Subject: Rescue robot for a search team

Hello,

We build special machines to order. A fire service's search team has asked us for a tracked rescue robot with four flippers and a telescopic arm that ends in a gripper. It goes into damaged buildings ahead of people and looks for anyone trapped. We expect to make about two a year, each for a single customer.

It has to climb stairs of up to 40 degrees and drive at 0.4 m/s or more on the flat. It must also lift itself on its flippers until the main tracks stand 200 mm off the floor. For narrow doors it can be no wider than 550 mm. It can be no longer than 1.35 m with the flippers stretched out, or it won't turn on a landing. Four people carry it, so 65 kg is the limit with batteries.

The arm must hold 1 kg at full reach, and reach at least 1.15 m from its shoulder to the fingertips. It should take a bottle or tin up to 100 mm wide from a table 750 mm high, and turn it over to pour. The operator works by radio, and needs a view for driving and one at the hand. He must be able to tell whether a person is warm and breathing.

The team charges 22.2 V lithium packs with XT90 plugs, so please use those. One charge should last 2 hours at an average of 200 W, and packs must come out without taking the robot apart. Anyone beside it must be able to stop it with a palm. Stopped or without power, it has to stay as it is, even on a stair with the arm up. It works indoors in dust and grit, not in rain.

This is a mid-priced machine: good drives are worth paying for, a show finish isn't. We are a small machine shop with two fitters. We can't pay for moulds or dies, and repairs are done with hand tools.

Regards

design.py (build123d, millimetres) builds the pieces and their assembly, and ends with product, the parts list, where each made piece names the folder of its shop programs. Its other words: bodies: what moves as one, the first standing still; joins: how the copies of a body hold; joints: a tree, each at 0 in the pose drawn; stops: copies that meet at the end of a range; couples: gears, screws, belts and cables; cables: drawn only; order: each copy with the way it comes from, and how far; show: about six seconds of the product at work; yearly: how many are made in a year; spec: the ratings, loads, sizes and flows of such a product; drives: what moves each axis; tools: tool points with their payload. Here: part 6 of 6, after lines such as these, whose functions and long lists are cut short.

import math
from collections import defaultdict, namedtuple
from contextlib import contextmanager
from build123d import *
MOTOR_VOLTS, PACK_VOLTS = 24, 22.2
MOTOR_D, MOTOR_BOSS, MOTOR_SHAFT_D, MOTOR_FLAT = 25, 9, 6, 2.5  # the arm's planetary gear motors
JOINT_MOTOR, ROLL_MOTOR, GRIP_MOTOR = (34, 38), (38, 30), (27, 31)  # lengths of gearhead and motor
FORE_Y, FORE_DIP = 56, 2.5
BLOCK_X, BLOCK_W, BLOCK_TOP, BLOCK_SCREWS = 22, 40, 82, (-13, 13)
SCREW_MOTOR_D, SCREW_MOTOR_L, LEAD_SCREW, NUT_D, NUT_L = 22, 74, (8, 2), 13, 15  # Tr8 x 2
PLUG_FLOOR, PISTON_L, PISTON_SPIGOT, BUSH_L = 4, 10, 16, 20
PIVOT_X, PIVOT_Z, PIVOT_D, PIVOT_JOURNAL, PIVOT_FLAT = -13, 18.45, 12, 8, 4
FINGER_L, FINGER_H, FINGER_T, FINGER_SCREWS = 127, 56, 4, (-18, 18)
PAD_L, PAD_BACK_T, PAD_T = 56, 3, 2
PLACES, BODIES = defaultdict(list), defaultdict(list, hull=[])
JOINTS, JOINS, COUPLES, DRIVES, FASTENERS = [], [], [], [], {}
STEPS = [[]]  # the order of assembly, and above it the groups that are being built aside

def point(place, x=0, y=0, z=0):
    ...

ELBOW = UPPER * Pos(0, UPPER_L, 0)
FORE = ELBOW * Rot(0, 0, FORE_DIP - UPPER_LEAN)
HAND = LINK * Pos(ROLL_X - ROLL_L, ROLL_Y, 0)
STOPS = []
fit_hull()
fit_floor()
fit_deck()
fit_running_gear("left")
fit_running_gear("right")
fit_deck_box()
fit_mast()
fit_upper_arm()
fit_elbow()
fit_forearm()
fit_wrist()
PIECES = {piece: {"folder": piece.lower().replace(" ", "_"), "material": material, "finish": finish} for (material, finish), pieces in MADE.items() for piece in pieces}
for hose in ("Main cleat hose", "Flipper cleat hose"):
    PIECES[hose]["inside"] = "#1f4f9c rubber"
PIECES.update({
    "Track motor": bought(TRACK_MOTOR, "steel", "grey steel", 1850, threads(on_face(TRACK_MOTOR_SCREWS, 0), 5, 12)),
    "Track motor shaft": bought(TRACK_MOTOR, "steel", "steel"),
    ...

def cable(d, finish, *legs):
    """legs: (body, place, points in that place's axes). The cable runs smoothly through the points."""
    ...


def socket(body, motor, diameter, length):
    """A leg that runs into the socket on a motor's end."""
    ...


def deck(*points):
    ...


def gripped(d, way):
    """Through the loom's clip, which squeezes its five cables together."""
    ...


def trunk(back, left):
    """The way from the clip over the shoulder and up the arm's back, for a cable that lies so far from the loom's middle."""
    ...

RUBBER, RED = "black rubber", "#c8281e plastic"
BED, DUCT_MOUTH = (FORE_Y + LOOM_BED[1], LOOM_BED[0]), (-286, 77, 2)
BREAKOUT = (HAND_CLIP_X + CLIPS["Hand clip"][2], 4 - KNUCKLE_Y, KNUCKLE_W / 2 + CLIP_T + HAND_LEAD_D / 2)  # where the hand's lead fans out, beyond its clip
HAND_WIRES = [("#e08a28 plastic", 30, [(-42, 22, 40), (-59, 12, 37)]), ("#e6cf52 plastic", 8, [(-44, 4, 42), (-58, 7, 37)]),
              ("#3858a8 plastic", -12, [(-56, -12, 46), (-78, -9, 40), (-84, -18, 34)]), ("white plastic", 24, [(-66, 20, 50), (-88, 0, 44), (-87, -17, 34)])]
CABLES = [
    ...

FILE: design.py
    *[cable(2, finish, ("hand", HAND, BREAKOUT, (2 - 2 * k, lift / 2 - 10, 36 + k), (-14 - 5 * k, lift, 42 + 2 * k)), ("left finger", HAND, *end))
      for k, (finish, lift, end) in enumerate(HAND_WIRES)],
    # the elbow's motor and potentiometer, and the telescope's motor
    cable(5, RUBBER, deck((86, -30, 20), (70, -30, 38), (-12, -25, 33), (-35, -24, 25)), gripped(5, 32), deck((-85, -25, 12)), *trunk(0, -9),
          ("upper arm", ELBOW, (29, -140, 0), (30, -122, -18), (20, -120, -42), (2, -134, -46), (-16, -134, -44)),
          socket("upper arm", PLACES["Joint motor"][1], MOTOR_D, sum(JOINT_MOTOR))),
    cable(4, RUBBER, ("upper arm", ELBOW, (15, 0, 53.5), (34, -10, 55), (32, -40, 48), (4, -68, 39), (-26, -98, 34), (-34, -122, 4), (-30, -134, -26), (-16, -134, -44))),
    cable(4, RUBBER, deck((28, -38, 20), (14, -38, 34), (-26, -41, 27)), gripped(4, 132), *trunk(2.3, 8), ("upper arm", ELBOW, (38, -112, 10), (42, -76, -26), (42, -30, -56)),
          ("forearm", FORE, (44, 14, -54), (60, 42, -34), (70, 54, -12), (SCREW_MOTOR_L - BLOCK_X + PLUG_FLOOR, FORE_Y, 0))),
    # the lead through the duct, which parts at its mouth to the guide block's upper camera, thermal camera and lower camera
    cable(4, RUBBER, deck((128, 10, 27), (116, -8, 56), (20, -42, 48), (-16, -46, 38), (-38, -44, 23)), gripped(4, 170), *trunk(-2.3, 8), ("upper arm", ELBOW, (27, -126, 18), (38, -92, -2), (38, -60, -44), (22, -16, -72)),
          ("forearm", FORE, (2, 34, -66), (-20, 68, -36), (-34, 77, -12), (-54, 77, -1), (-160, 77, 0), (-260, 77, 1), DUCT_MOUTH)),
    cable(3, RUBBER, ("forearm", FORE, DUCT_MOUTH, (-295, 77, 5), (-303, 84, 16), (-300, 102, 25), (-291, 121, 15), (-292, 130, 5), (-302, 132, 0))),
    cable(2.5, RUBBER, ("forearm", FORE, DUCT_MOUTH, (-298, 76, -14), (-304, 64, -30), (-314, 54, -33), (-326, 52, -31))),
    cable(2.5, RUBBER, ("forearm", FORE, DUCT_MOUTH, (-296, 75, 14), (-294, 56, 24), (-280, 30, 18), (-284, 17, 10), (-296, 16, 8))),
]

product = {
    "name": "Tracked rescue robot with four flippers and a telescopic arm",
    "yearly": 2,
    "pieces": {**PIECES, **FASTENERS},
    "bodies": dict(BODIES),
    "joins": JOINS,
    "joints": JOINTS,
    "stops": STOPS,
    "couples": COUPLES,
    "drives": DRIVES,
    "tools": [{"on": "Palm-1", "at": point(HAND, PIVOT_X - FINGER_L + PAD_L / 2), "payload_kg": 1}],
    "cables": CABLES,
    "order": STEPS[0],
    "show": [
        {"move": {"telescope": -70, "grip": 18}, "seconds": 0.8},
        {"move": {"telescope": 40}, "seconds": 0.8},
        {"move": {"grip": 8}, "seconds": 0.4},
        {"move": {"shoulder": -25, "elbow": 10, "wrist pitch": 8, "telescope": -100}, "seconds": 1},
        {"move": {"yaw": 70, "shoulder": 30, "elbow": -15, "wrist pitch": -22}, "seconds": 1.3},
        {"move": {"wrist roll": 100}, "seconds": 0.7},
        {"move": {"yaw": 0, "shoulder": 0, "elbow": 0, "telescope": 0, "wrist pitch": 0, "wrist roll": 0}, "seconds": 1.2},
        {"move": {"front flippers": 60, "left track": 180, "right track": -180}, "seconds": 0.9},
        {"move": {"front flippers": 0, "left track": 360, "right track": -360}, "seconds": 0.9},
        {"move": {"rear flippers": 60}, "seconds": 0.7},
        {"move": {"rear flippers": 0, "grip": 0}, "seconds": 0.7},
    ],
    "spec": {"grams": 50000, "volts": PACK_VOLTS, "watts": 200, "run_hours": 2},
}
